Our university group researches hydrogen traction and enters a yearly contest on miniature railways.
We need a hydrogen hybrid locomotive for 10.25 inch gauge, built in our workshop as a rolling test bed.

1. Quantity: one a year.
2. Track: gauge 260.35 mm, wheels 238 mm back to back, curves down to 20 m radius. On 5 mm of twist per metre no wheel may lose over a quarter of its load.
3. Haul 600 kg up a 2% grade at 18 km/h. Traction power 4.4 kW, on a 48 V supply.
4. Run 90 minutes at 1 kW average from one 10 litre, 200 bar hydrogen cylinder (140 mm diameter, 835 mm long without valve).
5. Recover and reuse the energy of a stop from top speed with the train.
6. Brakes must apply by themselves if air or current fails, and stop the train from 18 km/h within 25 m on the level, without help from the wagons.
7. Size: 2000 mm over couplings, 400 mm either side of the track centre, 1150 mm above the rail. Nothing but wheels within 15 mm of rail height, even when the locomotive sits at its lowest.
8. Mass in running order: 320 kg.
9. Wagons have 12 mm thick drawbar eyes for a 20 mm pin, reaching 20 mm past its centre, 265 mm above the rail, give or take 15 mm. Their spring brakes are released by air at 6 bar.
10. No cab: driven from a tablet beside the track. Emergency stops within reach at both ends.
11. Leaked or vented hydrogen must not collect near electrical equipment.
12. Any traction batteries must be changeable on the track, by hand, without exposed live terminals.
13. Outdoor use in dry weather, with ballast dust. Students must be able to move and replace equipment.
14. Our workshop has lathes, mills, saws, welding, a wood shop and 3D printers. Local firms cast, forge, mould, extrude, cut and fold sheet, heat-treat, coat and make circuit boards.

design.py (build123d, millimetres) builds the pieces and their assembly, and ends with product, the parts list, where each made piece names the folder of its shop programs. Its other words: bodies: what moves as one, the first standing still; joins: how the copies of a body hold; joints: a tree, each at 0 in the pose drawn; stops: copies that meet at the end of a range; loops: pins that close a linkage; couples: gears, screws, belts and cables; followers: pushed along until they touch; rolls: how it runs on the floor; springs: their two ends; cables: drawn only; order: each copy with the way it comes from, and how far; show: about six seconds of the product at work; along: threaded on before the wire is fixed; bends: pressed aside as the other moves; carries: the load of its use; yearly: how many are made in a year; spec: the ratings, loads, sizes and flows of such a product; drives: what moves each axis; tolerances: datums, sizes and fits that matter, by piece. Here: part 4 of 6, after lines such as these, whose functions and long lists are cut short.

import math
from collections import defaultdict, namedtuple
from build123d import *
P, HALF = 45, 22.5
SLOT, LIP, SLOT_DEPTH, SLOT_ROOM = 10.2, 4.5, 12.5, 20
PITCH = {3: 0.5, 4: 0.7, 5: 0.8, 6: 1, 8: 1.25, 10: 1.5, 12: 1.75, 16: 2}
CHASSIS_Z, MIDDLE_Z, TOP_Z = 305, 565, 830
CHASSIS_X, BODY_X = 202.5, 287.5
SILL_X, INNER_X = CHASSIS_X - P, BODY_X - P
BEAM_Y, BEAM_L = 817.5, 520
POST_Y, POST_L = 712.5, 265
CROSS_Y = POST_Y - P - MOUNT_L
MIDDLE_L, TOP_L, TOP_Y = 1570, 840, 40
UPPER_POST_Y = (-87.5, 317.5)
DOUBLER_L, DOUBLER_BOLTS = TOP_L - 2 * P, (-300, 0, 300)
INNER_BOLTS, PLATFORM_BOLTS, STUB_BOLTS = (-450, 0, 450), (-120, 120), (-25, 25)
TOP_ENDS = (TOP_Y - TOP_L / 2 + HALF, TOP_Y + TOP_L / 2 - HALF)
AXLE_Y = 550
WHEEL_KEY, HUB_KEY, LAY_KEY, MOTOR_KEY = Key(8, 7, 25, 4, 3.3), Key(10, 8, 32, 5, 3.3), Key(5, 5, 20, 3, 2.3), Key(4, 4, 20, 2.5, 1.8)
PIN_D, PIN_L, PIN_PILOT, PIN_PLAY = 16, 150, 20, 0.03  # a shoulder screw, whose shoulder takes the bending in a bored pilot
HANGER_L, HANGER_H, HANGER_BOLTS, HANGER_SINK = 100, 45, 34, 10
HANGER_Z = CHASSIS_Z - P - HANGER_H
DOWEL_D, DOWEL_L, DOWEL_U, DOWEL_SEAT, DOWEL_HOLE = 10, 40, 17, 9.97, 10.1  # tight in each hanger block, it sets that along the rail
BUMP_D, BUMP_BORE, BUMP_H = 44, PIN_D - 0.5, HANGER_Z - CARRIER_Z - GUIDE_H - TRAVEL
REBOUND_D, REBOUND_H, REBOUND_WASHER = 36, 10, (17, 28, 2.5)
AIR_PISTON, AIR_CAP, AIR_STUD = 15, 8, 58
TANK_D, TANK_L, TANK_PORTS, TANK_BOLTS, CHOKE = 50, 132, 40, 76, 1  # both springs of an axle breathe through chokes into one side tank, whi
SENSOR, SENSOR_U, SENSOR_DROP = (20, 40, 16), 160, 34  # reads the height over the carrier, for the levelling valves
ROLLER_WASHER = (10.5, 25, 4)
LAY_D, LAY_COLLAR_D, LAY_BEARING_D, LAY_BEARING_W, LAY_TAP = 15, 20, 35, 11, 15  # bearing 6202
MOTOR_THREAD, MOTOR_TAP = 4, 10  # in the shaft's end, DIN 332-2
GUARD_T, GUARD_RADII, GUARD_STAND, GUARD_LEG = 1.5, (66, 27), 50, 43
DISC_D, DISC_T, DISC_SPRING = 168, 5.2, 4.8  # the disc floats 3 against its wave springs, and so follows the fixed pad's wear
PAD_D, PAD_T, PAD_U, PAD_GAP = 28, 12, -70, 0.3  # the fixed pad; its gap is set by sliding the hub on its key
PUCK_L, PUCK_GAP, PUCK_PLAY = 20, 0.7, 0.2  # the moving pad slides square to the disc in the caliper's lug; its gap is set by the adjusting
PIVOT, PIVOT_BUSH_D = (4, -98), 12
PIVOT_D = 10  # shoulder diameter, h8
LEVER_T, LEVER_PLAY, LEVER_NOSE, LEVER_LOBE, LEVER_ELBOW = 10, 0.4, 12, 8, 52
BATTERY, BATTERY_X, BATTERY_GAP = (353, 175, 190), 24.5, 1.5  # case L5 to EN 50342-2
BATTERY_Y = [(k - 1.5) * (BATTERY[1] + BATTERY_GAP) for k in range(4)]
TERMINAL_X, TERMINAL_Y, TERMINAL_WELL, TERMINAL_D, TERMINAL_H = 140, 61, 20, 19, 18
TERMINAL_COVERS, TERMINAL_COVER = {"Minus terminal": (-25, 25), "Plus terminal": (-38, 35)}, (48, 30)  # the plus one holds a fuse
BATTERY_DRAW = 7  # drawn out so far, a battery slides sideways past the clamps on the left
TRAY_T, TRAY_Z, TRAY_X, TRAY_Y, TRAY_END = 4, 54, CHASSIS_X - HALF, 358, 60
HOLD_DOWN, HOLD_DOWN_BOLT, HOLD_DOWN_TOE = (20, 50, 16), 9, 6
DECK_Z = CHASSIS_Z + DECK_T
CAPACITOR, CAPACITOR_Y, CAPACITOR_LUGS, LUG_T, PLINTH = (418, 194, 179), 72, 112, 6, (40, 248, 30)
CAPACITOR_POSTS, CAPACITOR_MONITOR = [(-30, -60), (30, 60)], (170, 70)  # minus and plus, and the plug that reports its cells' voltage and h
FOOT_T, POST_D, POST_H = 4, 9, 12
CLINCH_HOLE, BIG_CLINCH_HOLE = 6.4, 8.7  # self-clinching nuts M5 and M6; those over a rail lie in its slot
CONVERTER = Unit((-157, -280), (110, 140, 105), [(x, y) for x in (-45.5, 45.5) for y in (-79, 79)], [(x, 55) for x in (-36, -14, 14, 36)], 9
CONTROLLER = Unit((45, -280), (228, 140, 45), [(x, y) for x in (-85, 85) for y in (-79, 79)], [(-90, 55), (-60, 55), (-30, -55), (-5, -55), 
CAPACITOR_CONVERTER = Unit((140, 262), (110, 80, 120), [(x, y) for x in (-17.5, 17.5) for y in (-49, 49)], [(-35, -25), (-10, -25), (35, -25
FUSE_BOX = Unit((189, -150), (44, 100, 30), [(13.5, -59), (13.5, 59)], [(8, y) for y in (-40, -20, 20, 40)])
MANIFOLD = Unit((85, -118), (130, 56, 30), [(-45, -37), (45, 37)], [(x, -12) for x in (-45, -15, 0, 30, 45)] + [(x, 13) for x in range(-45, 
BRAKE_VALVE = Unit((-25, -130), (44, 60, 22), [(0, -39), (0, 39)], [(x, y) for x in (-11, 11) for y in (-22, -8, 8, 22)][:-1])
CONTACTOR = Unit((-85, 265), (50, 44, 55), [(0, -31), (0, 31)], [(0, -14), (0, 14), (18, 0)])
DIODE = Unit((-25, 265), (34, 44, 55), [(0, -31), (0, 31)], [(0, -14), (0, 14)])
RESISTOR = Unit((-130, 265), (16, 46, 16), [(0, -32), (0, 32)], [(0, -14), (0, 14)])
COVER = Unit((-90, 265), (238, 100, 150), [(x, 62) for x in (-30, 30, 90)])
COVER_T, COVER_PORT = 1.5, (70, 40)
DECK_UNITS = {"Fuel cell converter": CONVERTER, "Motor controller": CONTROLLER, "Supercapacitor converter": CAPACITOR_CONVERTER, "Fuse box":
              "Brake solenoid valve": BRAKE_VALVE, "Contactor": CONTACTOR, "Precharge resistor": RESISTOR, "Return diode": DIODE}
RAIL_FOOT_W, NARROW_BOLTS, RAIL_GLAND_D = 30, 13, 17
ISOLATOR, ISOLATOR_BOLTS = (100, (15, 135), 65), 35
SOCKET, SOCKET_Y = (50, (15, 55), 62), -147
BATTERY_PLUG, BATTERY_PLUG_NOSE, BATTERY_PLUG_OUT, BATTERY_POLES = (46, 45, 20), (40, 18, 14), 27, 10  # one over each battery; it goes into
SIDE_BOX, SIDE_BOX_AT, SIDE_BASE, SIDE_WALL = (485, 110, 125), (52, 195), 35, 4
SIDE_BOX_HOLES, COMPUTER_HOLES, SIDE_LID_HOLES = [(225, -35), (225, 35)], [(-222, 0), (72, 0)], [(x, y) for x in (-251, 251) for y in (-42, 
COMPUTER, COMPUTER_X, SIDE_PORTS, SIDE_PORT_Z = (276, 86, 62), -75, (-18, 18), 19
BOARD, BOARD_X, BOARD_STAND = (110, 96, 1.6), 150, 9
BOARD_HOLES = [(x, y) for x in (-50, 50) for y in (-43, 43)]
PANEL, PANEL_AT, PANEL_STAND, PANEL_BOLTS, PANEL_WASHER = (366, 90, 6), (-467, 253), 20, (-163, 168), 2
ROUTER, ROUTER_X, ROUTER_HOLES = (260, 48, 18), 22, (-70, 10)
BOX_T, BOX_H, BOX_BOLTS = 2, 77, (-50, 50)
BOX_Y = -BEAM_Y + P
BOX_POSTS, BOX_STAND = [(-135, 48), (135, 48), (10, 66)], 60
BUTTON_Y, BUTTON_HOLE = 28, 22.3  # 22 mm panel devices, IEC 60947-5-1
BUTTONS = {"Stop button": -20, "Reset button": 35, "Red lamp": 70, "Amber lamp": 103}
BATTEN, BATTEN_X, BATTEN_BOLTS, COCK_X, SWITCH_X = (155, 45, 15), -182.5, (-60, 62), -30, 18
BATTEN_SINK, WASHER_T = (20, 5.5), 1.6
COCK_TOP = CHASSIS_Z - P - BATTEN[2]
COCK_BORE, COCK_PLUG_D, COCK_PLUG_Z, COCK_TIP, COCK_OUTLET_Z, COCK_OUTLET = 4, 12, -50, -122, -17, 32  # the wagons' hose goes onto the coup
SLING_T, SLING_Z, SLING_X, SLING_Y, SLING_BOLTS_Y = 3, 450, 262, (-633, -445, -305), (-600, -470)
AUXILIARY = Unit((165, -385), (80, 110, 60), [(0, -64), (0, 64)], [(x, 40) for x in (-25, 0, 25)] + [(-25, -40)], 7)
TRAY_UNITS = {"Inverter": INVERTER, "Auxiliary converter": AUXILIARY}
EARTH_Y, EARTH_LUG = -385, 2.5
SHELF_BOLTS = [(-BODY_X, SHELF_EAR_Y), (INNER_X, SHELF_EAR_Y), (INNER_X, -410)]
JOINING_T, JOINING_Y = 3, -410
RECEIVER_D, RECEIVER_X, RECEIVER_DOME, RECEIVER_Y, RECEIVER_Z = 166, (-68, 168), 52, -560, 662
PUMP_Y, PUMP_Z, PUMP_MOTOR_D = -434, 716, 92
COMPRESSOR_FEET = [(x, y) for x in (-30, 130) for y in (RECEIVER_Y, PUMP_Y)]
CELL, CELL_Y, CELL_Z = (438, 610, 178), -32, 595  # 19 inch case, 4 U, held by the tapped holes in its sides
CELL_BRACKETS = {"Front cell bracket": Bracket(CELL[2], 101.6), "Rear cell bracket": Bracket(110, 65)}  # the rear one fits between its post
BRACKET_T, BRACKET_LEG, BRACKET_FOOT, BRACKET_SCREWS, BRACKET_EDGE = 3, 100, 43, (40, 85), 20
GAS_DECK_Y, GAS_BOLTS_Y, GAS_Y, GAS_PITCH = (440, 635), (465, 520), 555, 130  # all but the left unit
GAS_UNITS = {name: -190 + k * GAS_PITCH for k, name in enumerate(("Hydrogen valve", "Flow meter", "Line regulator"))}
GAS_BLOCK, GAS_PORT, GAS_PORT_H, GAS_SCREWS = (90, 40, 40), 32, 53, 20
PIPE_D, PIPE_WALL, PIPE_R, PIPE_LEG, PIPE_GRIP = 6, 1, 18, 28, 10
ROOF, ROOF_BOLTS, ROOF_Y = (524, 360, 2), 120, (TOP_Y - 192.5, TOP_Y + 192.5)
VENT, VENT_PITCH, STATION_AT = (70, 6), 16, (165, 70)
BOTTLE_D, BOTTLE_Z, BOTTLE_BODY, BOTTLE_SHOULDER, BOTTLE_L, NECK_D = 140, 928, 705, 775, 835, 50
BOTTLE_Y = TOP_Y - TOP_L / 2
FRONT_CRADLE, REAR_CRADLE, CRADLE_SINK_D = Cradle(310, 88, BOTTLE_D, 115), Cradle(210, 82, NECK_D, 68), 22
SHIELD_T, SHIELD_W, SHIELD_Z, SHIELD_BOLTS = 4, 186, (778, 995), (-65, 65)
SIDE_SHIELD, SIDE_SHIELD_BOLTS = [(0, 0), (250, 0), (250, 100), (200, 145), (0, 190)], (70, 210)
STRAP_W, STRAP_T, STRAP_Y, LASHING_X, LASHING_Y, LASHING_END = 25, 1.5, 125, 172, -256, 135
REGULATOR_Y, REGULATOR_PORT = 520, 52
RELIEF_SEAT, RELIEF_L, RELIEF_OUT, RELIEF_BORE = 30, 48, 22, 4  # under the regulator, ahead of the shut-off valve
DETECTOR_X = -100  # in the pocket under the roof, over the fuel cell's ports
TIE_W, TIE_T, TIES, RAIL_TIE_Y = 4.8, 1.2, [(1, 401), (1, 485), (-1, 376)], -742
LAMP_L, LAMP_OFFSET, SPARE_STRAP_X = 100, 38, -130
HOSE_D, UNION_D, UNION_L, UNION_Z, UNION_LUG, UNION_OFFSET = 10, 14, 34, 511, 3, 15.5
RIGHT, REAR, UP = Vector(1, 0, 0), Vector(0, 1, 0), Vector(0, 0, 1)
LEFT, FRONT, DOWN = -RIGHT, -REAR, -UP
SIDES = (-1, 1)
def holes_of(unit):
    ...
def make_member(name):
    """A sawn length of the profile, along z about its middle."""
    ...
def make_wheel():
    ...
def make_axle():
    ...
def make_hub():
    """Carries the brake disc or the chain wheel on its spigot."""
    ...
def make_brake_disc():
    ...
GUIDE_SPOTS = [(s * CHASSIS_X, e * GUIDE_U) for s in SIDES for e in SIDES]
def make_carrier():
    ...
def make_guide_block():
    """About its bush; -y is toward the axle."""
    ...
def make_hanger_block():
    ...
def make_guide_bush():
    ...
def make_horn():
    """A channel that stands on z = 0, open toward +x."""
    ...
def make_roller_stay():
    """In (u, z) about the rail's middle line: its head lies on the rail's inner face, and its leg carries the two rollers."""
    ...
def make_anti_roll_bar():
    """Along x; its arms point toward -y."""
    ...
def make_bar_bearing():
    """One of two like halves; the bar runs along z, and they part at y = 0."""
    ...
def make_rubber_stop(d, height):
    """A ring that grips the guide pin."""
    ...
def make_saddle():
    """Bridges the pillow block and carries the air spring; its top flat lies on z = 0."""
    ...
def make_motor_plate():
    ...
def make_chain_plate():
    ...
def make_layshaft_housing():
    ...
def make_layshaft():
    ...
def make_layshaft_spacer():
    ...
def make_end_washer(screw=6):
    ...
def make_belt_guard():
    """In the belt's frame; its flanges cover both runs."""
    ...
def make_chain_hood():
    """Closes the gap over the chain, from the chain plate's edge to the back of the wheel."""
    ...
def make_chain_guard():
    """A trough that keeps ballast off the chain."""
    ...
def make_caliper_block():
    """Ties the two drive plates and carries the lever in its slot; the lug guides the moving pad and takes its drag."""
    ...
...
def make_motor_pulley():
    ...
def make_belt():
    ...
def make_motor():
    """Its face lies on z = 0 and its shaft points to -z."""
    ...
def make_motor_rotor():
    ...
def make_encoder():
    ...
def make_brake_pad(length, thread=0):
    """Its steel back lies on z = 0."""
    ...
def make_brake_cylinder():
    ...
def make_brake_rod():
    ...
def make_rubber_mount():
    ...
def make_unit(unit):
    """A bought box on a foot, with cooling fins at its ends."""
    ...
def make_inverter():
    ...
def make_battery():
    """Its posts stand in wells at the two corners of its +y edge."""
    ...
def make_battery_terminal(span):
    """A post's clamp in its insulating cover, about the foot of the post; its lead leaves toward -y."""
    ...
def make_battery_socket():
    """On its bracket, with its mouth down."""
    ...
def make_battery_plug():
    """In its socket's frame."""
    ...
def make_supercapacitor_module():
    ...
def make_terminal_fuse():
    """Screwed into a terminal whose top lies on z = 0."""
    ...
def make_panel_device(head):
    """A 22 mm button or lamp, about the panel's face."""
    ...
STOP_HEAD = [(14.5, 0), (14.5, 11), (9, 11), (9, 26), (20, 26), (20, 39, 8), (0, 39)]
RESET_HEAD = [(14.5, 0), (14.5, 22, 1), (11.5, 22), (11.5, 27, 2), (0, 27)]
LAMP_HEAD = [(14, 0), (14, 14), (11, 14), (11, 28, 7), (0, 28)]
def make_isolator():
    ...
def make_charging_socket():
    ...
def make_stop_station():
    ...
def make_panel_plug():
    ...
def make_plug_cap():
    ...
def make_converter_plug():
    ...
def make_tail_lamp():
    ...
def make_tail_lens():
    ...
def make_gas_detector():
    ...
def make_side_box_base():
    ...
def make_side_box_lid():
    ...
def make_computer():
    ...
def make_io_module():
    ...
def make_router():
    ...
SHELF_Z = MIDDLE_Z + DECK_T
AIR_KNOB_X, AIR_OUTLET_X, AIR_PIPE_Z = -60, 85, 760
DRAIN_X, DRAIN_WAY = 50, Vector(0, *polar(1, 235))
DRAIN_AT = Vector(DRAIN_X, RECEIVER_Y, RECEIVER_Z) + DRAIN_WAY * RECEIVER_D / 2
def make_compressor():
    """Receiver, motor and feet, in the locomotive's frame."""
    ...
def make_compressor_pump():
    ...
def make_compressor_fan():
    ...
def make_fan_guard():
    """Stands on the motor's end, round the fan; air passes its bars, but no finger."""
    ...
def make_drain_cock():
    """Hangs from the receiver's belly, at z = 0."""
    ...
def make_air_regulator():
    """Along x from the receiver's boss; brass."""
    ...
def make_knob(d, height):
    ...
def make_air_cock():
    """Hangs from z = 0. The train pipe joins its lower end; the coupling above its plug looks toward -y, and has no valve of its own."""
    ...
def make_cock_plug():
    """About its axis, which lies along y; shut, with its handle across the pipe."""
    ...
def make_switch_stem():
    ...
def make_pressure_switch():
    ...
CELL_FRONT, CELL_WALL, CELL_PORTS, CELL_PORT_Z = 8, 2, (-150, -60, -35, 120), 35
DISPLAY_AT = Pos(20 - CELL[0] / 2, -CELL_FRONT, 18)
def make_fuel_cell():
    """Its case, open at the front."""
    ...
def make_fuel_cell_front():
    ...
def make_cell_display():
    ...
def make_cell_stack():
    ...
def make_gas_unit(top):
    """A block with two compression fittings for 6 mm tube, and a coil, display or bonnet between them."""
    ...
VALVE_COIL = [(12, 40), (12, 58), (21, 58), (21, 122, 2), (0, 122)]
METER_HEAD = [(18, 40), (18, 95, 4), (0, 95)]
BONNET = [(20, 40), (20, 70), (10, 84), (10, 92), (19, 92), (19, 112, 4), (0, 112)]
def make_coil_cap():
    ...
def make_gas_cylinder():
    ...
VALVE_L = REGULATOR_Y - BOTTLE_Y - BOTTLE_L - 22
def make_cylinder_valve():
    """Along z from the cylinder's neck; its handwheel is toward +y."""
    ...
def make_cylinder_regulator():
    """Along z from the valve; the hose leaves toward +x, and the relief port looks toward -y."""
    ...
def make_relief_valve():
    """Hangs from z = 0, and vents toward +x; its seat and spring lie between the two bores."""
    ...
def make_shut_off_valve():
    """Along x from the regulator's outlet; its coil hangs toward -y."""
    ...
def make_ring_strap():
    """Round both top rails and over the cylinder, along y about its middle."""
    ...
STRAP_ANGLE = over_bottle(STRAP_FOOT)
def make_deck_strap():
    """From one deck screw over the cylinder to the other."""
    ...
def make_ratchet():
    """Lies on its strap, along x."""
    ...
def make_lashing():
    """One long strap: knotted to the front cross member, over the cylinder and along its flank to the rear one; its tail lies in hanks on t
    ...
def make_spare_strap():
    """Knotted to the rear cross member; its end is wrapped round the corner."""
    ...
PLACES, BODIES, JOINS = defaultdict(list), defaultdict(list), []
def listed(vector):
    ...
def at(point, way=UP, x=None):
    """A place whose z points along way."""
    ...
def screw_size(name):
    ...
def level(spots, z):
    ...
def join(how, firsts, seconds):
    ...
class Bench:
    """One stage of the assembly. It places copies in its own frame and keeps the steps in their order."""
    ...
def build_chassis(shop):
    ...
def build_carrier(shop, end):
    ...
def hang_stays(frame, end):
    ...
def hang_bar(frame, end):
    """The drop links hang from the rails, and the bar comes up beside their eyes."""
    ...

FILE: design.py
def hang_carrier(shop, end):
    frame = shop.aside(ENDS[end])
    bolts = [(x, u + s * HANGER_BOLTS) for x, u in GUIDE_SPOTS for s in SIDES]
    frame.nuts(level(bolts, CHASSIS_Z - P), DOWN, REAR)
    hangers = []
    for x, u in GUIDE_SPOTS:
        hanger = frame.aside(Pos(x, u, HANGER_Z))
        hangers += hanger.put("Hanger block", Location())
        join("press", hanger.put("Dowel", at((0, DOWEL_U, HANGER_H + DOWEL_L / 2), DOWN), UP, 25), hangers[-1:])
        frame.fit(f"hanger {len(PLACES['Hanger block'])}", hanger, DOWN, 30)
    frame.screws("Cap screw M8x45, thread lock", level(bolts, HANGER_Z + HANGER_SINK), DOWN)
    join("glue", frame.put("Bump stop", [Pos(x, u, HANGER_Z - BUMP_H) for x, u in GUIDE_SPOTS], DOWN, 20), hangers)
    hang_stays(frame, end)
    frame.fit(f"{end} carrier", build_carrier(shop, end), DOWN, 220)
    for x, u in GUIDE_SPOTS:
        pin = frame.aside(Pos(x, u, HANGER_Z + PIN_PILOT - PIN_L))
        pin.put("Guide pin", at((0, 0, 0), DOWN))
        pin.put("Rebound washer", Location(), UP, PIN_L + 25)
        pin.put("Rebound stop", Pos(0, 0, REBOUND_WASHER[2]), UP, PIN_L + 25)
        frame.fit(f"guide pin {len(PLACES['Guide pin'])}", pin, DOWN, PIN_L + 25)
    hang_bar(frame, end)
    frame.put("Nut M12", [Pos(s * CHASSIS_X, 0, CHASSIS_Z) for s in SIDES], UP, 20)
    frame.put("Spring elbow", [at((s * CHASSIS_X, 0, CHASSIS_Z - P + AIR_STUD), UP, REAR) for s in SIDES], UP, 10)
    shop.steps += frame.steps


def hold_down(bench, side):
    floor, spots = TRAY_Z + TRAY_T, HOLD_DOWN_SPOTS[side]
    bench.put("Hold-down", [at((x - side * HOLD_DOWN_BOLT, y, floor), UP, RIGHT * side) for x, y in spots], UP, 20)
    bench.screws("Flange bolt M6x25", level(spots, floor + HOLD_DOWN[2]), UP)


def build_batteries(shop):
    """The batteries come and go by the right side, on the track; the outer two pass through the places of the inner two.
    Each gets its covered terminals, its fuse and its lead on the bench, so no tool comes near a post under the frame."""
    z, floor = CHASSIS_Z - P, TRAY_Z + TRAY_T
    shop.nuts(level(TRAY_BOLTS, z), DOWN, REAR)
    shop.nuts(TAB_BOLTS, RIGHT, REAR)
    tray = shop.aside()
    sheet = tray.put("Battery tray", Pos(0, 0, TRAY_Z))
    for name, spots in (("Short stud", SIDE_BOX_HOLES), ("Long stud", COMPUTER_HOLES)):
        join("press", tray.put(name, [SIDE_BOX_FRAME * Pos(x, y, -TRAY_T) for x, y in spots], RIGHT, 25), sheet)
    join("press", tray.put("Clinch nut M6", [at(p, DOWN) for p in level(TRAY_NUTS, TRAY_Z)], DOWN, 10), sheet)
    hold_down(tray, -1)
    shop.fit("battery tray", tray, DOWN, 260)
    shop.screws("Button screw M8x16, thread lock", level(TRAY_BOLTS, z - TRAY_T), DOWN)
    shop.screws("Button screw M8x16, thread lock", [p + RIGHT * TRAY_T for p in TAB_BOLTS], RIGHT)
    for k, inner in ((0, 1), (3, 2), (1, 1), (2, 2)):
        moves = [[BATTERY_DRAW, 0, 0], [0, BATTERY_Y[inner] - BATTERY_Y[k], 0]] * (k != inner) + [[400, 0, 0]]
        bench = shop.aside(Pos(BATTERY_X, BATTERY_Y[k], floor))
        battery = bench.put("Battery", Location())
        for s, name in zip(SIDES, TERMINAL_COVERS):
            join("clamp", bench.put(name, Pos(s * TERMINAL_X, TERMINAL_Y, BATTERY[2] - TERMINAL_WELL), UP, 25), battery)
        shop.fit(f"battery {k + 1}", bench, RIGHT, 400, path=moves)
    hold_down(shop, 1)


def on_right_rail(y):
    return at((CHASSIS_X + HALF, y, CHASSIS_Z - HALF), RIGHT, REAR)


def build_rail_units(shop):
    for name, places, bolts in (("Isolator", [0], ISOLATOR_BOLTS), ("Charging socket", [SOCKET_Y], NARROW_BOLTS), ("Battery socket", BATTERY_Y, NARROW_BOLTS), ("Side tank", [-AXLE_Y, AXLE_Y], TANK_BOLTS)):
        for y in places:
            face, spots = shop.aside(on_right_rail(y)), [(s * bolts, 0) for s in SIDES]
            face.nuts(level(spots, 0), UP, RIGHT)
            face.put(name, Location(), UP, 20)
            face.screws("Button screw M8x16, nylon patch", level(spots, FOOT_T), UP)
            shop.steps += face.steps
    shop.put("Battery plug", [on_right_rail(y) for y in BATTERY_Y], DOWN, BATTERY_PLUG_NOSE[1] + 2)


def build_height_sensors(shop):
    for e in SIDES:
        for s in SIDES:
            face = shop.aside(at((s * (CHASSIS_X - HALF), e * (AXLE_Y - SENSOR_U), CHASSIS_Z - HALF), LEFT * s, REAR * s))
            face.nuts([(0, 0, 0)], UP, RIGHT)
            face.put("Height sensor", Location(), UP, 20)
            face.screws("Button screw M8x16, nylon patch", [(0, 0, FOOT_T)], UP)
            shop.steps += face.steps


def build_lower_deck(shop):
    shop.nuts(level(DECK_BOLTS + CAPACITOR_BOLTS, CHASSIS_Z), UP, REAR)
    deck = shop.aside()
    deck.clinched("Lower deck", CHASSIS_Z, DECK_NUTS)
    shop.fit("lower deck", deck, UP, 30)
    shop.earth((-CHASSIS_X, EARTH_Y, CHASSIS_Z), UP)
    shop.screws("Button screw M8x16, thread lock", level(DECK_BOLTS, DECK_Z), UP)
    for name, unit in DECK_UNITS.items():
        shop.unit(name, unit, DECK_Z)
    shop.put("Contactor cover", Pos(*COVER.at, DECK_Z + COVER.size[2] - COVER_T), UP, 160)
    shop.screws("Button screw M5x8, thread lock", level(holes_of(COVER), DECK_Z + COVER_T), UP)
    shop.put("Plinth", [Pos(s * SILL_X, CAPACITOR_Y, DECK_Z) for s in SIDES], UP, 30)
    shop.put("Supercapacitor module", Pos(0, CAPACITOR_Y, DECK_Z + PLINTH[2]), UP, 160)
    shop.screws("Flange bolt M8x50", level(CAPACITOR_BOLTS, DECK_Z + PLINTH[2] + LUG_T), UP)
    shop.put("Terminal fuse", Pos(0, CAPACITOR_Y, DECK_Z + PLINTH[2] + CAPACITOR[2] + POST_H) * Pos(*CAPACITOR_POSTS[1]), UP, 15)


def build_side_boxes(shop):
    box, t = shop.aside(SIDE_BOX_FRAME), SIDE_WALL
    base = box.aside()
    base.put("Side box base", Location())
    for name, b in zip(("Lead gland", "Loom gland"), SIDE_PORTS):
        base.put(name, at((SIDE_BOX[0] / 2, b, SIDE_PORT_Z), RIGHT, UP), RIGHT, 12)
    box.fit("side box", base, UP, 60)
    box.lock_nuts(5, level(SIDE_BOX_HOLES, t), UP, 1)
    modules = [Pos(COMPUTER_X + x, 0, t + COMPUTER[2]) for x in range(-120, 60, 24)]
    box.step(box.place("Computer", Pos(COMPUTER_X, 0, t)) + box.place("Input module", modules[:3] + modules[5:]) + box.place("Output module", modules[3:5]), UP, 60)
    box.lock_nuts(5, level(COMPUTER_HOLES, t + FOOT_T), UP, 1)
    box.put("Interlock board", Pos(BOARD_X, 0, t + BOARD_STAND), UP, 40)
    box.screws("Button screw M3x8", [(BOARD_X + a, b, t + BOARD_STAND + BOARD[2]) for a, b in BOARD_HOLES], UP)
    box.put("Side box lid", Location(), UP, 100)
    box.screws("Button screw M4x12", level(SIDE_LID_HOLES, SIDE_BASE + 4), UP)
    side, bolts = shop.aside(PANEL_FRAME), [(x, CHASSIS_Z - HALF - PANEL_AT[1]) for x in PANEL_BOLTS]
    side.nuts(level(bolts, -PANEL_STAND), UP, RIGHT)
    side.put("Panel spacer", [Pos(x, y, -PANEL_STAND) for x, y in bolts], UP, 10)
    panel = side.aside()
    panel.put("Side panel", Location())
    panel.put("Router", Pos(ROUTER_X, 0, PANEL[2]), UP, 10)
    panel.screws("Button screw M4x16", [(x, 0, 0) for x in ROUTER_HOLES], DOWN)
    side.fit("side panel", panel, UP, 40)
    side.put("Panel washer", [Pos(x, y, PANEL[2]) for x, y in bolts], UP, 10)
    side.screws("Button screw M8x40", level(bolts, PANEL[2] + PANEL_WASHER), UP)
    shop.steps += box.steps + side.steps


def build_control_box(shop):
    platform, t = shop.aside(BOX_FRAME), BOX_T
    platform.nuts([(x, 0, 0) for x in BOX_BOLTS], UP, RIGHT)
    box = platform.aside()
    box.put("Control box", Location())
    box.put("Panel standoff", [Pos(x, y, t) for x, y in BOX_POSTS], UP, 20)
    box.screws("Button screw M5x8, thread lock", level(BOX_POSTS, 0), DOWN)
    box.put("Thin grommet", at(BOX_PORT, FRONT), FRONT, 10)
    box.step(box.place("Panel plug", at(PLUG_AT, PLUG_WAY)) + box.place("Plug cap", at(PLUG_AT + PLUG_WAY * 48, PLUG_WAY)), PLUG_WAY, 20)
    box.put("Nut M16", at(PLUG_AT - PLUG_WAY * t, -PLUG_WAY), -PLUG_WAY, 15)
    platform.fit("control box", box, UP, 40)
    platform.screws("Button screw M8x14, thread lock", [(x, 0, t) for x in BOX_BOLTS], UP)
    panel = platform.aside(Pos(0, 0, t + BOX_STAND))
    panel.put("Button panel", Location())
    for name, x in BUTTONS.items():
        panel.put(name, Pos(x, BUTTON_Y, t), UP, 45)
    panel.put("Panel nut", [at((x, BUTTON_Y, 0), DOWN, REAR) for x in BUTTONS.values()], DOWN, 45)
    platform.fit("button panel", panel, UP, 70)
    platform.screws("Button screw M5x8, thread lock", level(BOX_POSTS, 2 * t + BOX_STAND), UP)
    shop.steps += platform.steps


def build_batten(shop, end):
    """A train pipe cock at each end, and the pressure switch at the front."""
    under = shop.aside(ENDS[end] * Pos(BATTEN_X, AXLE_Y - BEAM_Y, COCK_TOP))
    under.nuts([(x, 0, BATTEN[2]) for x in BATTEN_BOLTS], DOWN, RIGHT)
    batten, sunk, floor = under.aside(), [(COCK_X, 0)], BATTEN[2] - BATTEN_SINK[1]
    batten.put("Valve batten", Location())
    batten.step(batten.place("Train pipe cock", Pos(COCK_X, 0, 0)) + batten.place("Cock plug", Pos(COCK_X, 0, COCK_PLUG_Z), f"{end} cock plug"), DOWN, 10)
    if end == "front":
        batten.step(batten.place("Switch stem", Pos(SWITCH_X, 0, 0)) + batten.place("Pressure switch", Pos(SWITCH_X, 0, -33)) + batten.place("Switch knob", at((SWITCH_X + 18, 0, -19), RIGHT)), DOWN, 10)
        sunk.append((SWITCH_X, 0))
    batten.put("Batten washer", [Pos(p) for p in level(sunk, floor)], UP, 10)
    batten.screws("Button screw M6x20, thread lock", level(sunk, floor + WASHER_T), UP)
    under.fit(f"{end} batten", batten, DOWN, 20)
    under.screws("Flange bolt M8x25", [(x, 0, 0) for x in BATTEN_BOLTS], DOWN)
    shop.steps += under.steps


def shield(top, name, frame, bolts):
    face = top.aside(frame)
    face.nuts(level(bolts, 0), UP, RIGHT)
    face.put(name, Location(), UP, 30)
    face.screws("Button screw M8x16, thread lock", level(bolts, SHIELD_T), UP)
    top.steps += face.steps


def build_top_frame(body):
    top, z = body.aside(), TOP_Z - HALF
    top.put("Top rail", at((-BODY_X, TOP_Y, z), REAR, LEFT))
    top.put("Cross member", [at((0, y, z), RIGHT, REAR) for y in TOP_ENDS], RIGHT, 30)
    top.put("Top rail", at((BODY_X, TOP_Y, z), REAR, RIGHT), RIGHT, 30)
    for s in SIDES:
        top.screws("Cap screw M12x55, thread lock", [(s * (BODY_X + HALF - SLOT_DEPTH), y, z) for y in TOP_ENDS], RIGHT * s)
        top.side_bolt("Doubler rail", (s * INNER_X, TOP_Y, z), REAR, LEFT * s, DOUBLER_BOLTS[::2])
        top.screws("Cap screw M8x90", [(s * (BODY_X + HALF - SLOT_DEPTH), TOP_Y, z)], RIGHT * s)
        top.lock_nuts(8, [(s * (INNER_X - HALF), TOP_Y, z)], LEFT * s, WASHER_T)
    shield(top, "Front shield", at((0, BOTTLE_Y, z), FRONT, RIGHT), [(x, 0) for x in SHIELD_BOLTS])
    shield(top, "Side shield", at((BODY_X + HALF, BOTTLE_Y, TOP_Z - P), RIGHT, REAR), [(x, HALF) for x in SIDE_SHIELD_BOLTS])
    spot = Vector(DETECTOR_X, TOP_ENDS[1] - HALF, z)
    top.nuts([spot], FRONT, RIGHT)
    top.put("Hydrogen detector", at(spot, FRONT, RIGHT), FRONT, 20)
    top.screws("Button screw M8x14, thread lock", [spot + FRONT * 3], FRONT)
    return top


def build_gas_deck(body):
    deck = body.aside()
    deck.put("Gas deck", Pos(0, 0, MIDDLE_Z))
    units = []
    for name, x in GAS_UNITS.items():
        cap = deck.place("Coil cap", Pos(x, GAS_Y, SHELF_Z + VALVE_COIL[-1][1])) if not units else []
        units += deck.step(deck.place(name, Pos(x, GAS_Y, SHELF_Z)) + cap, UP, 20)[:1]
    deck.screws("Button screw M6x12, thread lock", [(x + s * GAS_SCREWS, GAS_Y, MIDDLE_Z) for x in GAS_UNITS.values() for s in SIDES], DOWN)
    pipes = deck.put("Gas pipe", [Pos(x + GAS_PORT, GAS_Y, SHELF_Z + GAS_PORT_H - PIPE_GRIP) for x in list(GAS_UNITS.values())[:2]], UP, 20)
    join("crimp", pipes + pipes, units[:2] + units[1:])  # compression fittings, whose nuts and ferrules are part of each unit
    return deck


def build_compressor(body):
    shelf, pipe = body.aside(), Pos(0, RECEIVER_Y, AIR_PIPE_Z)
    shelf.put("Compressor shelf", Pos(0, 0, MIDDLE_Z))
    parts = {"Compressor": Location(), "Compressor pump": Location(), "Compressor fan": at((-95, PUMP_Y, PUMP_Z), LEFT), "Fan guard": at((-95, PUMP_Y, PUMP_Z), LEFT), "Air regulator": pipe,
             "Regulator knob": pipe * at((AIR_KNOB_X, -12, 0), FRONT), "Drain cock": at(DRAIN_AT, -DRAIN_WAY, RIGHT)}
    shelf.step([shelf.place(name, place)[0] for name, place in parts.items()], UP, 20)
    shelf.screws("Button screw M6x12, thread lock", level(COMPRESSOR_FEET, MIDDLE_Z), DOWN)
    return shelf


def build_fuel_cell(body):
    cell, front = body.aside(), Pos(0, CELL_Y - CELL[1] / 2, CELL_Z)
    parts = {"Fuel cell": Pos(0, CELL_Y, CELL_Z), "Fuel cell stack": Pos(0, CELL_Y, CELL_Z + CELL_WALL), "Fuel cell front": front, "Fuel cell display": front * DISPLAY_AT}
    cell.step([cell.place(name, place)[0] for name, place in parts.items()])
    for s in SIDES:
        for y, (name, bracket) in zip(UPPER_POST_Y, CELL_BRACKETS.items()):
            side = cell.aside(at((s * CELL[0] / 2, y - HALF, CELL_Z + CELL[2] / 2), RIGHT * s, FRONT))
            side.put(name, Location(), UP, 20)
            side.screws("Button screw M5x10, thread lock", level(bracket_screws(bracket), BRACKET_T), UP)
            cell.steps += side.steps
    return cell


def build_body(shop):
    body, z = shop.aside(), MIDDLE_Z - HALF
    body.put("Middle rail", at((-BODY_X, 0, z), REAR, RIGHT))
    body.put("Mount member", [at((0, e * CROSS_Y, z), RIGHT, FRONT * e) for e in SIDES], RIGHT, 30)
    body.put("Middle rail", at((BODY_X, 0, z), REAR, RIGHT), RIGHT, 30)
    for s in SIDES:
        body.screws("Flange bolt M12x70", [(s * (BODY_X + HALF), e * CROSS_Y, z) for e in SIDES], RIGHT * s)
        body.side_bolt("Inner rail", (s * INNER_X, 0, z), REAR, LEFT * s, INNER_BOLTS)
    body.joining_plate((HALF - BODY_X, JOINING_Y, MIDDLE_Z), UP, RIGHT, (REAR, REAR))
    body.earth((HALF - INNER_X, EARTH_Y, z), RIGHT)
    for e in SIDES:
        body.put("Rubber mount", [at((s * CHASSIS_X, e * (CROSS_Y + HALF), z), REAR * e) for s in SIDES], REAR * e, 20)
        body.screws("Cap screw M12x45, thread lock", [(s * CHASSIS_X, e * (CROSS_Y - HALF + SLOT_DEPTH), z) for s in SIDES], FRONT * e, aside=[FRONT * e * 15, UP * 80])
    lamp = at((-BODY_X, MIDDLE_L / 2, z), REAR, RIGHT)
    body.step(body.place("Tail lamp", lamp) + body.place("Tail lens", lamp * Pos(-LAMP_OFFSET, 0, LAMP_L)), REAR, 25)
    corners = [((s * INNER_X, y + face * HALF), REAR * face) for s in SIDES for y, face in zip(UPPER_POST_Y, (1, -1))]
    body.put("Upper post", [Pos(s * INNER_X, y, (MIDDLE_Z + TOP_Z - P) / 2) for s in SIDES for y in UPPER_POST_Y], UP, 20)
    for corner, out in corners:
        body.gusset((*corner, MIDDLE_Z), out, UP, REAR)
    feet = [Vector(s * INNER_X, y - HALF, CELL_Z + (CELL[2] + e * bracket.pitch) / 2) for s in SIDES for y, bracket in zip(UPPER_POST_Y, CELL_BRACKETS.values()) for e in SIDES]
    body.nuts(feet, FRONT, UP)
    body.fit("fuel cell", build_fuel_cell(body), UP, 200)
    body.screws("Button screw M8x14, thread lock", [p + FRONT * BRACKET_T for p in feet], FRONT)
    body.nuts(level(GAS_BOLTS + SHELF_BOLTS, MIDDLE_Z), UP, REAR)
    body.fit("gas deck", build_gas_deck(body), UP, 40)
    body.screws("Button screw M8x16, thread lock", level(GAS_BOLTS, SHELF_Z), UP)
    body.fit("top frame", build_top_frame(body), UP, 60)
    for corner, out in corners:
        body.gusset((*corner, TOP_Z - P), out, DOWN, REAR, [(out + DOWN) * 30, RIGHT * corner[0]])
    body.nuts(level(SLING_BOLTS, MIDDLE_Z - P), DOWN, REAR)
    tray = body.aside()
    tray.clinched("Inverter tray", SLING_Z, SLING_NUTS)
    for name, unit in TRAY_UNITS.items():
        tray.unit(name, unit, SLING_Z + SLING_T)
    body.fit("inverter", tray, DOWN, 130)
    body.screws("Button screw M8x14, thread lock", level(SLING_BOLTS, MIDDLE_Z - P - SLING_T), DOWN)
    body.fit("compressor", build_compressor(body), UP, 30, path=[[0, 0, 30], [0, -420, 0]])
    body.screws("Button screw M8x16, thread lock", level(SHELF_BOLTS, SHELF_Z), UP)
    shop.fit("body", body, UP, 200)
    for e in SIDES:
        shop.screws("Cap screw M12x45, thread lock", [(s * CHASSIS_X, e * (POST_Y + HALF - SLOT_DEPTH), z) for s in SIDES], REAR * e)
    shop.put("Cross member", at((0, MIDDLE_L / 2 - HALF, z), RIGHT, REAR), REAR, 70)
    for s in SIDES:
        shop.screws("Flange bolt M12x70", [(s * (BODY_X + HALF), MIDDLE_L / 2 - HALF, z)], RIGHT * s)


def build_roof(shop):
    deck_z, strap_y = TOP_Z + ROOF[2], ROOF_Y[0] + ROOF_BOLTS
    spots = [(x, y + middle) for middle in ROOF_Y for x, y in ROOF_SPOTS]
    shop.nuts(level(spots, TOP_Z), UP, REAR)
    shop.put("Top deck", Pos(0, ROOF_Y[0], TOP_Z), UP, 20)
    deck = shop.aside(Pos(0, ROOF_Y[1], TOP_Z))
    deck.put("Top deck", Location())
    deck.step(deck.place("Stop station", Pos(*STATION_AT, ROOF[2])) + deck.place("Station button", Pos(*STATION_AT, ROOF[2] + 53)), UP, 20)
    deck.screws("Button screw M4x12", level(STATION_SPOTS, 0), DOWN)
    shop.fit("rear top deck", deck, UP, 20)
    shop.screws("Button screw M8x14, thread lock", level([p for p in spots if p[1] != strap_y], deck_z), UP)
    for name, cradle, y in zip(("Front cradle", "Rear cradle"), (FRONT_CRADLE, REAR_CRADLE), TOP_ENDS):
        bolts = [(s * cradle.bolts, y) for s in SIDES]
        shop.nuts(level(bolts, TOP_Z), UP, RIGHT)
        shop.put(name, at((0, y + HALF, TOP_Z), FRONT, RIGHT), UP, 20)
        shop.screws("Flange bolt M8x55", level(bolts, TOP_Z + P), UP)
    gas, axis = shop.aside(), at((0, BOTTLE_Y, BOTTLE_Z), REAR, LEFT)
    cylinder = gas.step(gas.place("Gas cylinder", axis) + gas.place("Cylinder valve", axis * Pos(0, 0, BOTTLE_L)))[:1]
    gas.put("Cylinder regulator", axis * Pos(0, 0, BOTTLE_L + VALVE_L), REAR, 20)
    gas.put("Shut-off valve", at((-REGULATOR_PORT, REGULATOR_Y, BOTTLE_Z), REAR, LEFT), LEFT, 15)
    gas.put("Relief valve", Pos(0, REGULATOR_Y, BOTTLE_Z - RELIEF_SEAT), DOWN, 15)
    shop.fit("cylinder", gas, UP, 100)
    join("tie", shop.put("Lashing", Location(), in_place="tied") * 2, ["Cross member-1", "Cross member-2"])
    join("tie", shop.put("Spare strap", Pos(0, TOP_ENDS[1], TOP_Z), in_place="tied"), ["Cross member-2"])
    join("tie", shop.put("Ring strap", Pos(0, STRAP_Y, 0), in_place="tied") * 2, cylinder + ["Top rail-1"])
    ratchet = at(Vector(0, strap_y, BOTTLE_Z) + RATCHET_FACE * (BOTTLE_D / 2 + STRAP_T), RATCHET_FACE, RATCHET_FACE.cross(REAR)) * Pos(20, 0, 0)
    join("tie", shop.step(shop.place("Deck strap", Pos(0, strap_y, 0)) + shop.place("Ratchet", ratchet), UP, 200)[:1], cylinder)  # drawn tight by its ratchet
    shop.screws("Button screw M8x14, thread lock", level([p for p in spots if p[1] == strap_y], deck_z + STRAP_T), UP)


def build():
    shop = Bench()
    build_chassis(shop)
    build_height_sensors(shop)
    for end in ENDS:
        hang_carrier(shop, end)
        build_batten(shop, end)
    for stage in (build_batteries, build_rail_units, build_lower_deck, build_side_boxes, build_control_box, build_body, build_roof):
        stage(shop)
    post = Vector(CHASSIS_X - HALF, -POST_Y, UNION_Z)
    shop.nuts([post], LEFT, UP)
    shop.put("Hose union", at(post, LEFT, REAR), LEFT, 20)
    shop.screws("Button screw M8x14, thread lock", [post + LEFT * UNION_LUG], LEFT)
    for s, z in TIES:
        tie = shop.put("Hose tie" if s > 0 else "Cable tie", Pos(s * CHASSIS_X, -POST_Y, z), in_place="tied")
        join("tie", tie, [f"End post-{2 + s}"])
    join("tie", shop.put("Rail tie", at((-BODY_X, RAIL_TIE_Y, MIDDLE_Z - HALF), REAR, UP), in_place="tied"), ["Middle rail-1"])
    return shop.steps


ENDS = {"front": Pos(0, -AXLE_Y, 0), "rear": Pos(0, AXLE_Y, 0) * Rot(0, 0, 180)}
HANDS = {"front": ("left", "right"), "rear": ("right", "left")}  # the -x and the +x side of each end's own frame
SIDE_BOX_FRAME = at((-TRAY_X, *SIDE_BOX_AT), LEFT, FRONT)
PANEL_FRAME = at((-CHASSIS_X - HALF - PANEL_STAND, *PANEL_AT), LEFT, FRONT)
BOX_FRAME = Pos(0, BOX_Y, CHASSIS_Z)
RATCHET_FACE = Vector(-math.cos(math.radians(STRAP_ANGLE)), 0, math.sin(math.radians(STRAP_ANGLE)))
HOSE_AT = (CHASSIS_X - HALF - UNION_D / 2, -POST_Y - UNION_OFFSET)
ORDER = build()


def copies(name, piece):
    return [place * piece for place in PLACES[name]]


if __name__ == "__main__":
    assembly = Compound(children=[
        *copies("Chassis rail", make_member("Chassis rail")),  # Chassis rail
        *copies("End beam", make_member("End beam")),  # End beam
        *copies("End post", make_member("End post")),  # End post
        *copies("Doubler rail", make_member("Doubler rail")),  # Doubler rail
        *copies("Platform bar", make_member("Platform bar")),  # Platform bar
        *copies("Outrigger", make_member("Outrigger")),  # Outrigger
        *copies("Middle rail", make_member("Middle rail")),  # Middle rail
        *copies("Mount member", make_member("Mount member")),  # Mount member
        *copies("Cross member", make_member("Cross member")),  # Cross member
        *copies("Inner rail", make_member("Inner rail")),  # Inner rail
        *copies("Upper post", make_member("Upper post")),  # Upper post
        *copies("Top rail", make_member("Top rail")),  # Top rail
        *copies("Wheel", make_wheel()),  # Wheel
        *copies("Axle", make_axle()),  # Axle
        *copies("Hub", make_hub()),  # Hub
        *copies("Brake disc", make_brake_disc()),  # Brake disc
        *copies("Carrier", make_carrier()),  # Carrier
        *copies("Guide block", make_guide_block()),  # Guide block
        *copies("Hanger block", make_hanger_block()),  # Hanger block
        *copies("Guide bush", make_guide_bush()),  # Guide bush
        *copies("Bump stop", make_rubber_stop(BUMP_D, BUMP_H)),  # Bump stop
        *copies("Rebound stop", make_rubber_stop(REBOUND_D, REBOUND_H)),  # Rebound stop
        *copies("Saddle", make_saddle()),  # Saddle
        *copies("Horn", make_horn()),  # Horn
        *copies("Roller stay", make_roller_stay()),  # Roller stay
        *copies("Anti-roll bar", make_anti_roll_bar()),  # Anti-roll bar
        *copies("Bar bearing", make_bar_bearing()),  # Bar bearing
        *copies("Motor plate", make_motor_plate()),  # Motor plate
        *copies("Chain plate", make_chain_plate()),  # Chain plate
        *copies("Layshaft housing", make_layshaft_housing()),  # Layshaft housing
        *copies("Layshaft", make_layshaft()),  # Layshaft
        *copies("Layshaft spacer", make_layshaft_spacer()),  # Layshaft spacer
        *copies("End washer", make_end_washer()),  # End washer
        *copies("Motor washer", make_end_washer(MOTOR_THREAD)),  # Motor washer
        *copies("Belt guard", make_belt_guard()),  # Belt guard
        *copies("Chain hood", make_chain_hood()),  # Chain hood
        *copies("Chain guard", make_chain_guard()),  # Chain guard
        *copies("Caliper block", make_caliper_block()),  # Caliper block
        *copies("Brake lever", make_brake_lever()),  # Brake lever
        *copies("Brake spring", make_brake_spring()),  # Brake spring
        *copies("Spring cap", make_spring_cap()),  # Spring cap
        *copies("Spring guide", make_spring_guide()),  # Spring guide
        *copies("Battery tray", make_battery_tray()),  # Battery tray
        *copies("Lower deck", make_lower_deck()),  # Lower deck
        *copies("Plinth", make_plinth()),  # Plinth
        *copies("Contactor cover", make_contactor_cover()),  # Contactor cover
        *copies("Side panel", make_side_panel()),  # Side panel
        *copies("Interlock board", make_interlock_board()),  # Interlock board
        *copies("Control box", make_control_box()),  # Control box
        *copies("Button panel", make_button_panel()),  # Button panel
        *copies("Inverter tray", make_inverter_tray()),  # Inverter tray
        *copies("Compressor shelf", make_compressor_shelf()),  # Compressor shelf
        *copies("Front cell bracket", make_cell_bracket(CELL_BRACKETS["Front cell bracket"])),  # Front cell bracket
        *copies("Rear cell bracket", make_cell_bracket(CELL_BRACKETS["Rear cell bracket"])),  # Rear cell bracket
        *copies("Gas deck", make_gas_deck()),  # Gas deck
        *copies("Gas pipe", make_gas_pipe()),  # Gas pipe
        *copies("Top deck", make_top_deck()),  # Top deck
        *copies("Front shield", make_front_shield()),  # Front shield
        *copies("Side shield", make_side_shield()),  # Side shield
        *copies("Front cradle", make_cradle(FRONT_CRADLE)),  # Front cradle
        *copies("Rear cradle", make_cradle(REAR_CRADLE)),  # Rear cradle
        *copies("Valve batten", make_valve_batten()),  # Valve batten
        *copies("Coupler", make_coupler()),  # Coupler
        *copies("Coupler plate", make_coupler_plate()),  # Coupler plate
        *copies("Coupling pin", make_coupling_pin()),  # Coupling pin
        *copies("Hammer nut", make_hammer_nut()),  # Hammer nut
        *copies("Gusset", make_gusset()),  # Gusset
        *copies("Joining plate", make_joining_plate()),  # Joining plate
        *copies("End cap", make_end_cap()),  # End cap
        *copies("Nut M6", make_nut(6)),  # Nut M6
        *copies("Nut M10", make_nut(10)),  # Nut M10
        *copies("Washer M10", make_ring(10.5, 20, 2)),  # Washer M10
        *copies("Nut M12", make_nut(12)),  # Nut M12
        *copies("Encoder nut", make_nut(12)),  # Encoder nut
        *copies("Nut M16", make_nut(16)),  # Nut M16
        *copies("Lock nut M5", make_lock_nut(5)),  # Lock nut M5
        *copies("Washer M5", make_ring(5.3, 10, 1)),  # Washer M5
        *copies("Lock nut M6", make_lock_nut(6)),  # Lock nut M6
        *copies("Lock nut M8", make_lock_nut(8)),  # Lock nut M8
        *copies("Washer M8", make_ring(8.4, 16, WASHER_T)),  # Washer M8
        *copies("Clinch nut", make_clinch_nut(5, CLINCH_HOLE, 8.7, 2)),  # Clinch nut
        *copies("Clinch nut M6", make_clinch_nut(6, BIG_CLINCH_HOLE, 11, 4)),  # Clinch nut M6
        *copies("Dowel", make_dowel()),  # Dowel
        *copies("R-clip", make_r_clip()),  # R-clip
        *copies("Hold-down", make_hold_down()),  # Hold-down
        *copies("Short stud", make_clinch_stud(16)),  # Short stud
        *copies("Long stud", make_clinch_stud(20)),  # Long stud
        *copies("Batten washer", make_ring(6.4, 18, WASHER_T)),  # Batten washer
        *copies("Earth lug", make_ring(8.4, 16, EARTH_LUG)),  # Earth lug
        *copies("Panel nut", make_nut(22)),  # Panel nut
        *copies("Wave spring", make_ring(8.5, 12, DISC_SPRING)),  # Wave spring
        *copies("Rebound washer", make_ring(*REBOUND_WASHER)),  # Rebound washer
        *copies("Roller washer", make_ring(*ROLLER_WASHER)),  # Roller washer
        *copies("Adjusting screw", make_adjusting_screw()),  # Adjusting screw
        *copies("Pivot screw", make_pivot_screw()),  # Pivot screw
        *copies("Disc screw", make_shoulder_screw(8, DISC_T + DISC_SPRING)),  # Disc screw
        *copies("Guide pin", make_shoulder_screw(PIN_D, PIN_L, PIN_PLAY)),  # Guide pin
        *copies("Wheel key", make_key(WHEEL_KEY)),  # Wheel key
        *copies("Hub key", make_key(HUB_KEY)),  # Hub key
        *copies("Layshaft key", make_key(LAY_KEY)),  # Layshaft key
        *copies("Motor key", make_key(MOTOR_KEY)),  # Motor key
        *copies("Guard standoff", make_standoff(GUARD_STAND, 8)),  # Guard standoff
        *copies("Panel standoff", make_standoff(BOX_STAND)),  # Panel standoff
        *copies("Panel spacer", make_ring(8.4, 18, PANEL_STAND)),  # Panel spacer
        *copies("Thin grommet", make_grommet(BOX_T)),  # Thin grommet

        *copies("Loom gland", make_gland(LOOM_SPOTS, 4)),  # Loom gland
        *copies("Lead gland", make_gland(LEAD_SPOTS, 6)),  # Lead gland
        *copies("Cable tie", make_cable_tie(0)),  # Cable tie
        *copies("Rail tie", make_cable_tie(0)),  # Rail tie
        *copies("Hose tie", make_cable_tie((UNION_D + HOSE_D) / 2)),  # Hose tie
        *copies("Hose union", make_hose_union()),  # Hose union
        *copies("Panel washer", make_ring(8.4, 24, PANEL_WASHER)),  # Panel washer
        *copies("Pillow block", make_pillow_block()),  # Pillow block
        *copies("Insert outer ring", make_insert_outer_ring()),  # Insert outer ring
        *copies("Insert inner ring", make_insert_inner_ring()),  # Insert inner ring
        *copies("Bearing outer ring", make_ring(21.5, LAY_BEARING_D, LAY_BEARING_W)),  # Bearing outer ring
        *copies("Bearing inner ring", make_ring(LAY_D, 21.4, LAY_BEARING_W)),  # Bearing inner ring
        *copies("Lever bush", make_ring(PIVOT_D + 0.04, PIVOT_BUSH_D + 0.04, LEVER_T)),  # Lever bush
        *copies("Air spring piston", make_air_piston()),  # Air spring piston
        *copies("Air spring bellows", make_air_bellows()),  # Air spring bellows
        *copies("Air spring cap", make_air_cap()),  # Air spring cap
        *copies("Side tank", make_side_tank()),  # Side tank
        *copies("Height sensor", make_height_sensor()),  # Height sensor
        *copies("Spring elbow", make_air_elbow(6)),  # Spring elbow
        *copies("Cylinder elbow", make_air_elbow(9.73)),  # Cylinder elbow
        *copies("Breather", make_breather()),  # Breather
        *copies("Chain wheel", make_chain_wheel()),  # Chain wheel
        *copies("Pinion", make_pinion()),  # Pinion
        *copies("Chain", make_chain()),  # Chain
        *copies("Roller stud", make_roller_stud()),  # Roller stud
        *copies("Tension roller", make_roller_ring()),  # Tension roller
        *copies("Horn roller", make_roller_ring()),  # Horn roller
        *copies("Link stud", make_link_stud()),  # Link stud
        *copies("Drop link", make_drop_link()),  # Drop link
        *copies("Link ball", make_link_ball()),  # Link ball
        *copies("Big pulley", make_big_pulley()),  # Big pulley
        *copies("Motor pulley", make_motor_pulley()),  # Motor pulley
        *copies("Belt", make_belt()),  # Belt
        *copies("Motor", make_motor()),  # Motor
        *copies("Motor rotor", make_motor_rotor()),  # Motor rotor
        *copies("Encoder", make_encoder()),  # Encoder
        *copies("Fixed pad", make_brake_pad(PAD_T, 6.6)),  # Fixed pad
        *copies("Moving pad", make_brake_pad(PUCK_L)),  # Moving pad
        *copies("Brake cylinder", make_brake_cylinder()),  # Brake cylinder
        *copies("Brake rod", make_brake_rod()),  # Brake rod
        *copies("Rubber mount", make_rubber_mount()),  # Rubber mount
        *copies("Battery", make_battery()),  # Battery
        *copies("Minus terminal", make_battery_terminal(TERMINAL_COVERS["Minus terminal"])),  # Minus terminal
        *copies("Plus terminal", make_battery_terminal(TERMINAL_COVERS["Plus terminal"])),  # Plus terminal
        *copies("Battery socket", make_battery_socket()),  # Battery socket
        *copies("Battery plug", make_battery_plug()),  # Battery plug
        *copies("Supercapacitor module", make_supercapacitor_module()),  # Supercapacitor module
        *copies("Terminal fuse", make_terminal_fuse()),  # Terminal fuse
        *copies("Fuel cell converter", make_unit(CONVERTER)),  # Fuel cell converter
        *copies("Converter plug", make_converter_plug()),  # Converter plug
        *copies("Motor controller", make_unit(CONTROLLER)),  # Motor controller
        *copies("Auxiliary converter", make_unit(AUXILIARY)),  # Auxiliary converter
        *copies("Supercapacitor converter", make_unit(CAPACITOR_CONVERTER)),  # Supercapacitor converter
        *copies("Fuse box", make_unit(FUSE_BOX)),  # Fuse box
        *copies("Levelling valve block", make_unit(MANIFOLD)),  # Levelling valve block
        *copies("Brake solenoid valve", make_unit(BRAKE_VALVE)),  # Brake solenoid valve
        *copies("Contactor", make_unit(CONTACTOR)),  # Contactor
        *copies("Precharge resistor", make_unit(RESISTOR)),  # Precharge resistor
        *copies("Return diode", make_unit(DIODE)),  # Return diode
        *copies("Inverter", make_inverter()),  # Inverter
        *copies("Isolator", make_isolator()),  # Isolator
        *copies("Charging socket", make_charging_socket()),  # Charging socket
        *copies("Stop button", make_panel_device(STOP_HEAD)),  # Stop button
        *copies("Reset button", make_panel_device(RESET_HEAD)),  # Reset button
        *copies("Red lamp", make_panel_device(LAMP_HEAD)),  # Red lamp
        *copies("Amber lamp", make_panel_device(LAMP_HEAD)),  # Amber lamp
        *copies("Stop station", make_stop_station()),  # Stop station
        *copies("Station button", make_panel_device(STOP_HEAD)),  # Station button
        *copies("Panel plug", make_panel_plug()),  # Panel plug
        *copies("Plug cap", make_plug_cap()),  # Plug cap
        *copies("Tail lamp", make_tail_lamp()),  # Tail lamp
        *copies("Tail lens", make_tail_lens()),  # Tail lens
        *copies("Hydrogen detector", make_gas_detector()),  # Hydrogen detector
        *copies("Side box base", make_side_box_base()),  # Side box base
        *copies("Side box lid", make_side_box_lid()),  # Side box lid
        *copies("Computer", make_computer()),  # Computer
        *copies("Input module", make_io_module()),  # Input module
        *copies("Output module", make_io_module()),  # Output module
        *copies("Router", make_router()),  # Router
        *copies("Compressor", make_compressor()),  # Compressor
        *copies("Compressor pump", make_compressor_pump()),  # Compressor pump
        *copies("Compressor fan", make_compressor_fan()),  # Compressor fan
        *copies("Fan guard", make_fan_guard()),  # Fan guard
        *copies("Drain cock", make_drain_cock()),  # Drain cock
        *copies("Air regulator", make_air_regulator()),  # Air regulator
        *copies("Regulator knob", make_knob(30, 20)),  # Regulator knob
        *copies("Train pipe cock", make_air_cock()),  # Train pipe cock
        *copies("Cock plug", make_cock_plug()),  # Cock plug
        *copies("Switch stem", make_switch_stem()),  # Switch stem
        *copies("Pressure switch", make_pressure_switch()),  # Pressure switch
        *copies("Switch knob", make_knob(24, 14)),  # Switch knob
        *copies("Fuel cell", make_fuel_cell()),  # Fuel cell
        *copies("Fuel cell stack", make_cell_stack()),  # Fuel cell stack
        *copies("Fuel cell front", make_fuel_cell_front()),  # Fuel cell front
        *copies("Fuel cell display", make_cell_display()),  # Fuel cell display
        *copies("Hydrogen valve", make_gas_unit(VALVE_COIL)),  # Hydrogen valve
        *copies("Coil cap", make_coil_cap()),  # Coil cap
        *copies("Flow meter", make_gas_unit(METER_HEAD)),  # Flow meter
        *copies("Line regulator", make_gas_unit(BONNET)),  # Line regulator
        *copies("Gas cylinder", make_gas_cylinder()),  # Gas cylinder
        *copies("Cylinder valve", make_cylinder_valve()),  # Cylinder valve
        *copies("Cylinder regulator", make_cylinder_regulator()),  # Cylinder regulator
        *copies("Shut-off valve", make_shut_off_valve()),  # Shut-off valve
        *copies("Relief valve", make_relief_valve()),  # Relief valve
        *copies("Ring strap", make_ring_strap()),  # Ring strap
        *copies("Deck strap", make_deck_strap()),  # Deck strap
        *copies("Ratchet", make_ratchet()),  # Ratchet
        *copies("Spare strap", make_spare_strap()),  # Spare strap
        *copies("Lashing", make_lashing()),  # Lashing
        *copies("Button screw M3x8", make_button_screw(3, 8)),  # Button screw M3x8
        *copies("Button screw M4x12", make_button_screw(4, 12)),  # Button screw M4x12
        *copies("Button screw M4x16", make_button_screw(4, 16)),  # Button screw M4x16
        *copies("Button screw M5x8, thread lock", make_button_screw(5, 8)),  # Button screw M5x8, thread lock
        *copies("Button screw M5x10, thread lock", make_button_screw(5, 10)),  # Button screw M5x10, thread lock
        *copies("Button screw M5x12, thread lock", make_button_screw(5, 12)),  # Button screw M5x12, thread lock
        *copies("Button screw M5x18, thread lock", make_button_screw(5, 18)),  # Button screw M5x18, thread lock
        *copies("Button screw M5x25, thread lock", make_button_screw(5, 25)),  # Button screw M5x25, thread lock
        *copies("Button screw M6x12, thread lock", make_button_screw(6, 12)),  # Button screw M6x12, thread lock
        *copies("Button screw M6x16, thread lock", make_button_screw(6, 16)),  # Button screw M6x16, thread lock
        *copies("Button screw M6x20, thread lock", make_button_screw(6, 20)),  # Button screw M6x20, thread lock
        *copies("Button screw M8x14, thread lock", make_button_screw(8, 14)),  # Button screw M8x14, thread lock
        *copies("Button screw M8x16, thread lock", make_button_screw(8, 16)),  # Button screw M8x16, thread lock
        *copies("Button screw M8x16, nylon patch", make_button_screw(8, 16)),  # Button screw M8x16, nylon patch
        *copies("Button screw M8x20, thread lock", make_button_screw(8, 20)),  # Button screw M8x20, thread lock
        *copies("Button screw M8x40", make_button_screw(8, 40)),  # Button screw M8x40
        *copies("Cap screw M4x12, thread lock", make_cap_screw(4, 12)),  # Cap screw M4x12, thread lock
        *copies("Cap screw M6x16, thread lock", make_cap_screw(6, 16)),  # Cap screw M6x16, thread lock
        *copies("Cap screw M6x20, thread lock", make_cap_screw(6, 20)),  # Cap screw M6x20, thread lock
        *copies("Cap screw M8x45, thread lock", make_cap_screw(8, 45)),  # Cap screw M8x45, thread lock
        *copies("Cap screw M8x90", make_cap_screw(8, 90)),  # Cap screw M8x90
        *copies("Cap screw M12x45, thread lock", make_cap_screw(12, 45)),  # Cap screw M12x45, thread lock
        *copies("Cap screw M12x55, thread lock", make_cap_screw(12, 55)),  # Cap screw M12x55, thread lock
        *copies("Flange bolt M6x20", make_flange_bolt(6, 20)),  # Flange bolt M6x20
        *copies("Flange bolt M6x25", make_flange_bolt(6, 25)),  # Flange bolt M6x25
        *copies("Flange bolt M6x35", make_flange_bolt(6, 35)),  # Flange bolt M6x35
        *copies("Flange bolt M8x25", make_flange_bolt(8, 25)),  # Flange bolt M8x25
        *copies("Flange bolt M8x50", make_flange_bolt(8, 50)),  # Flange bolt M8x50
        *copies("Flange bolt M8x55", make_flange_bolt(8, 55)),  # Flange bolt M8x55
        *copies("Flange bolt M8x70", make_flange_bolt(8, 70)),  # Flange bolt M8x70
        *copies("Flange bolt M10x25", make_flange_bolt(10, 25)),  # Flange bolt M10x25
        *copies("Flange bolt M10x65", make_flange_bolt(10, 65)),  # Flange bolt M10x65
        *copies("Flange bolt M10x110", make_flange_bolt(10, 110)),  # Flange bolt M10x110
        *copies("Flange bolt M12x70", make_flange_bolt(12, 70)),  # Flange bolt M12x70
        *copies("Hex bolt M6x60", make_hex_bolt(6, 60)),  # Hex bolt M6x60
        *copies("Hex bolt M6x60, thread lock", make_hex_bolt(6, 60)),  # Hex bolt M6x60, thread lock
        *copies("Hex bolt M8x12, thread lock", make_hex_bolt(8, 12)),  # Hex bolt M8x12, thread lock
        *copies("Set screw M6x6, thread lock", make_set_screw(6, 6)),  # Set screw M6x6, thread lock
    ])


def thread(is_male, d, start, way, length, pitch):
    return [{"male": is_male, "d": d, "pitch": pitch or PITCH[d], "from": listed(start), "to": listed(Vector(start) + way * length)}]


def male(d, start, way, length, pitch=None):
    return thread(True, d, start, way, length, pitch)


def female(d, start, way, length, pitch=None):
    return thread(False, d, start, way, length, pitch)


def made(name, material, finish):
    return {name: {"folder": name.lower().replace(" ", "_").replace("-", "_"), "material": material, "finish": finish}}


def bought(name, material, finish, grams, threads=None, **words):
    return {"bought": name, "material": material, "finish": finish, "grams": grams, **({"threads": threads} if threads else {}), **words}


def screw_entry(name):
    kind, (d, length) = name.split(" M")[0], screw_size(name)
    if kind != "Flange bolt":
        return {"bought": f"{SCREW_STANDARDS[kind]} M{d}x{length}"}
    return bought(f"hex flange bolt M{d} x {length}, class 8.8, zinc plated, with thread lock patch, DIN 6921", "steel", "zinc steel", round(0.0062 * d * d * (length + 2.6 * d)), male(d, (0, 0, 0), DOWN, length))


SCREW_STANDARDS = {"Cap screw": "ISO4762", "Button screw": "ISO7380", "Hex bolt": "ISO4017", "Set screw": "ISO4026", "Flange bolt": "DIN6921"}
PILLOW_BLOCK = "blue pillow block bearing for a 25 shaft, UCP205 pattern, with separate grub screws"
AIR_SPRING = "sleeve air spring 62 mm, 30 mm stroke, 650 N at 0.4 MPa"
MOTOR = "brushed pancake DC motor 36 V 75 A 2.2 kW, 4.3 N m at 5000 rpm"
AIR_CYLINDER = "compact air cylinder ISO 21287, bore 32, stroke 20"
STOP_STATION = "mushroom stop button in a yellow box, 2 NC"
PANEL_PLUG = "keyed panel connector M16, 4 contacts"
CELL_CONVERTER = "DC-DC converter 20-36 V to 54 V, 1.2 kW, fused, its current set over CAN"
TAIL_LAMP = "LED tail lamp 24 V 2 W"
SIDE_CASE = "enclosure base 485 x 110 with inserts and lid gasket"
TRACK_ROLLER = "stud-type track roller KR26, sealed, stud M10 x 1"
DROP_LINK = "drop link 145 long, with a ball stud M8 at one end and a rod end for M6 at the other, sealed, 4 kN"
BATTERY_CONNECTOR = "keyed, touch-safe two-pole battery connector 150 A 80 V: plug, and socket on its bracket"
AIR_COCK = "air cock, bore 4, with a push-in inlet for 6 mm tube and an open quick coupling, 10 bar"
COMPUTER_UNIT = "real-time computer with 8 modules, 24 V 20 W"
COMPRESSOR = "oil-free compressor 230 V 550 W, 6 l, 0.8 MPa, with pressure switch, unloader, relief valve, drain, thermal cut-out and fan guard"
PRESSURE_SWITCH = "air pressure switch 0.2 to 0.8 MPa, 1 NO"
FUEL_CELL = "air-cooled PEM fuel cell 1.1 kW, 20-36 V, 19 inch 4 U, with fans, fuse and controls"
GAS_VALVE = "hydrogen solenoid valve, normally closed, 24 V 8 W"
GAS_CYLINDER = "hydrogen cylinder 10 l, 20 MPa, with valve"
RATCHET_STRAP = "ratchet strap 25 mm with bolt-on ends, 500 daN"

PIECES = {
    **made("Chassis rail", "aluminium 6063-T6", "aluminium"),
    **made("End beam", "aluminium 6063-T6", "aluminium"),
    **made("End post", "aluminium 6063-T6", "aluminium"),
    **made("Doubler rail", "aluminium 6063-T6", "aluminium"),
    **made("Platform bar", "aluminium 6063-T6", "aluminium"),
    **made("Outrigger", "aluminium 6063-T6", "aluminium"),
    **made("Middle rail", "aluminium 6063-T6", "aluminium"),
    **made("Mount member", "aluminium 6063-T6", "aluminium"),
    **made("Cross member", "aluminium 6063-T6", "aluminium"),
    **made("Inner rail", "aluminium 6063-T6", "aluminium"),
    **made("Upper post", "aluminium 6063-T6", "aluminium"),
    **made("Top rail", "aluminium 6063-T6", "aluminium"),
    **made("Wheel", "steel C45", "blackened steel"),
    **made("Axle", "steel C45", "steel"),
    **made("Hub", "steel C45", "blackened steel"),
    **made("Brake disc", "stainless steel 420", "stainless steel"),
    **made("Carrier", "structural steel S355", "#38383a paint"),
    **made("Guide block", "aluminium 6061-T6", "aluminium"),
    **made("Hanger block", "aluminium 6061-T6", "aluminium"),
    **made("Guide bush", "acetal (POM)", "white plastic"),
    **made("Bump stop", "rubber NR", "black rubber"),
    **made("Rebound stop", "rubber NR", "black rubber"),
    **made("Saddle", "mild steel S235", "#38383a paint"),
    **made("Horn", "alloy steel 42CrMo4", "blackened steel"),
    **made("Roller stay", "structural steel S355", "#38383a paint"),
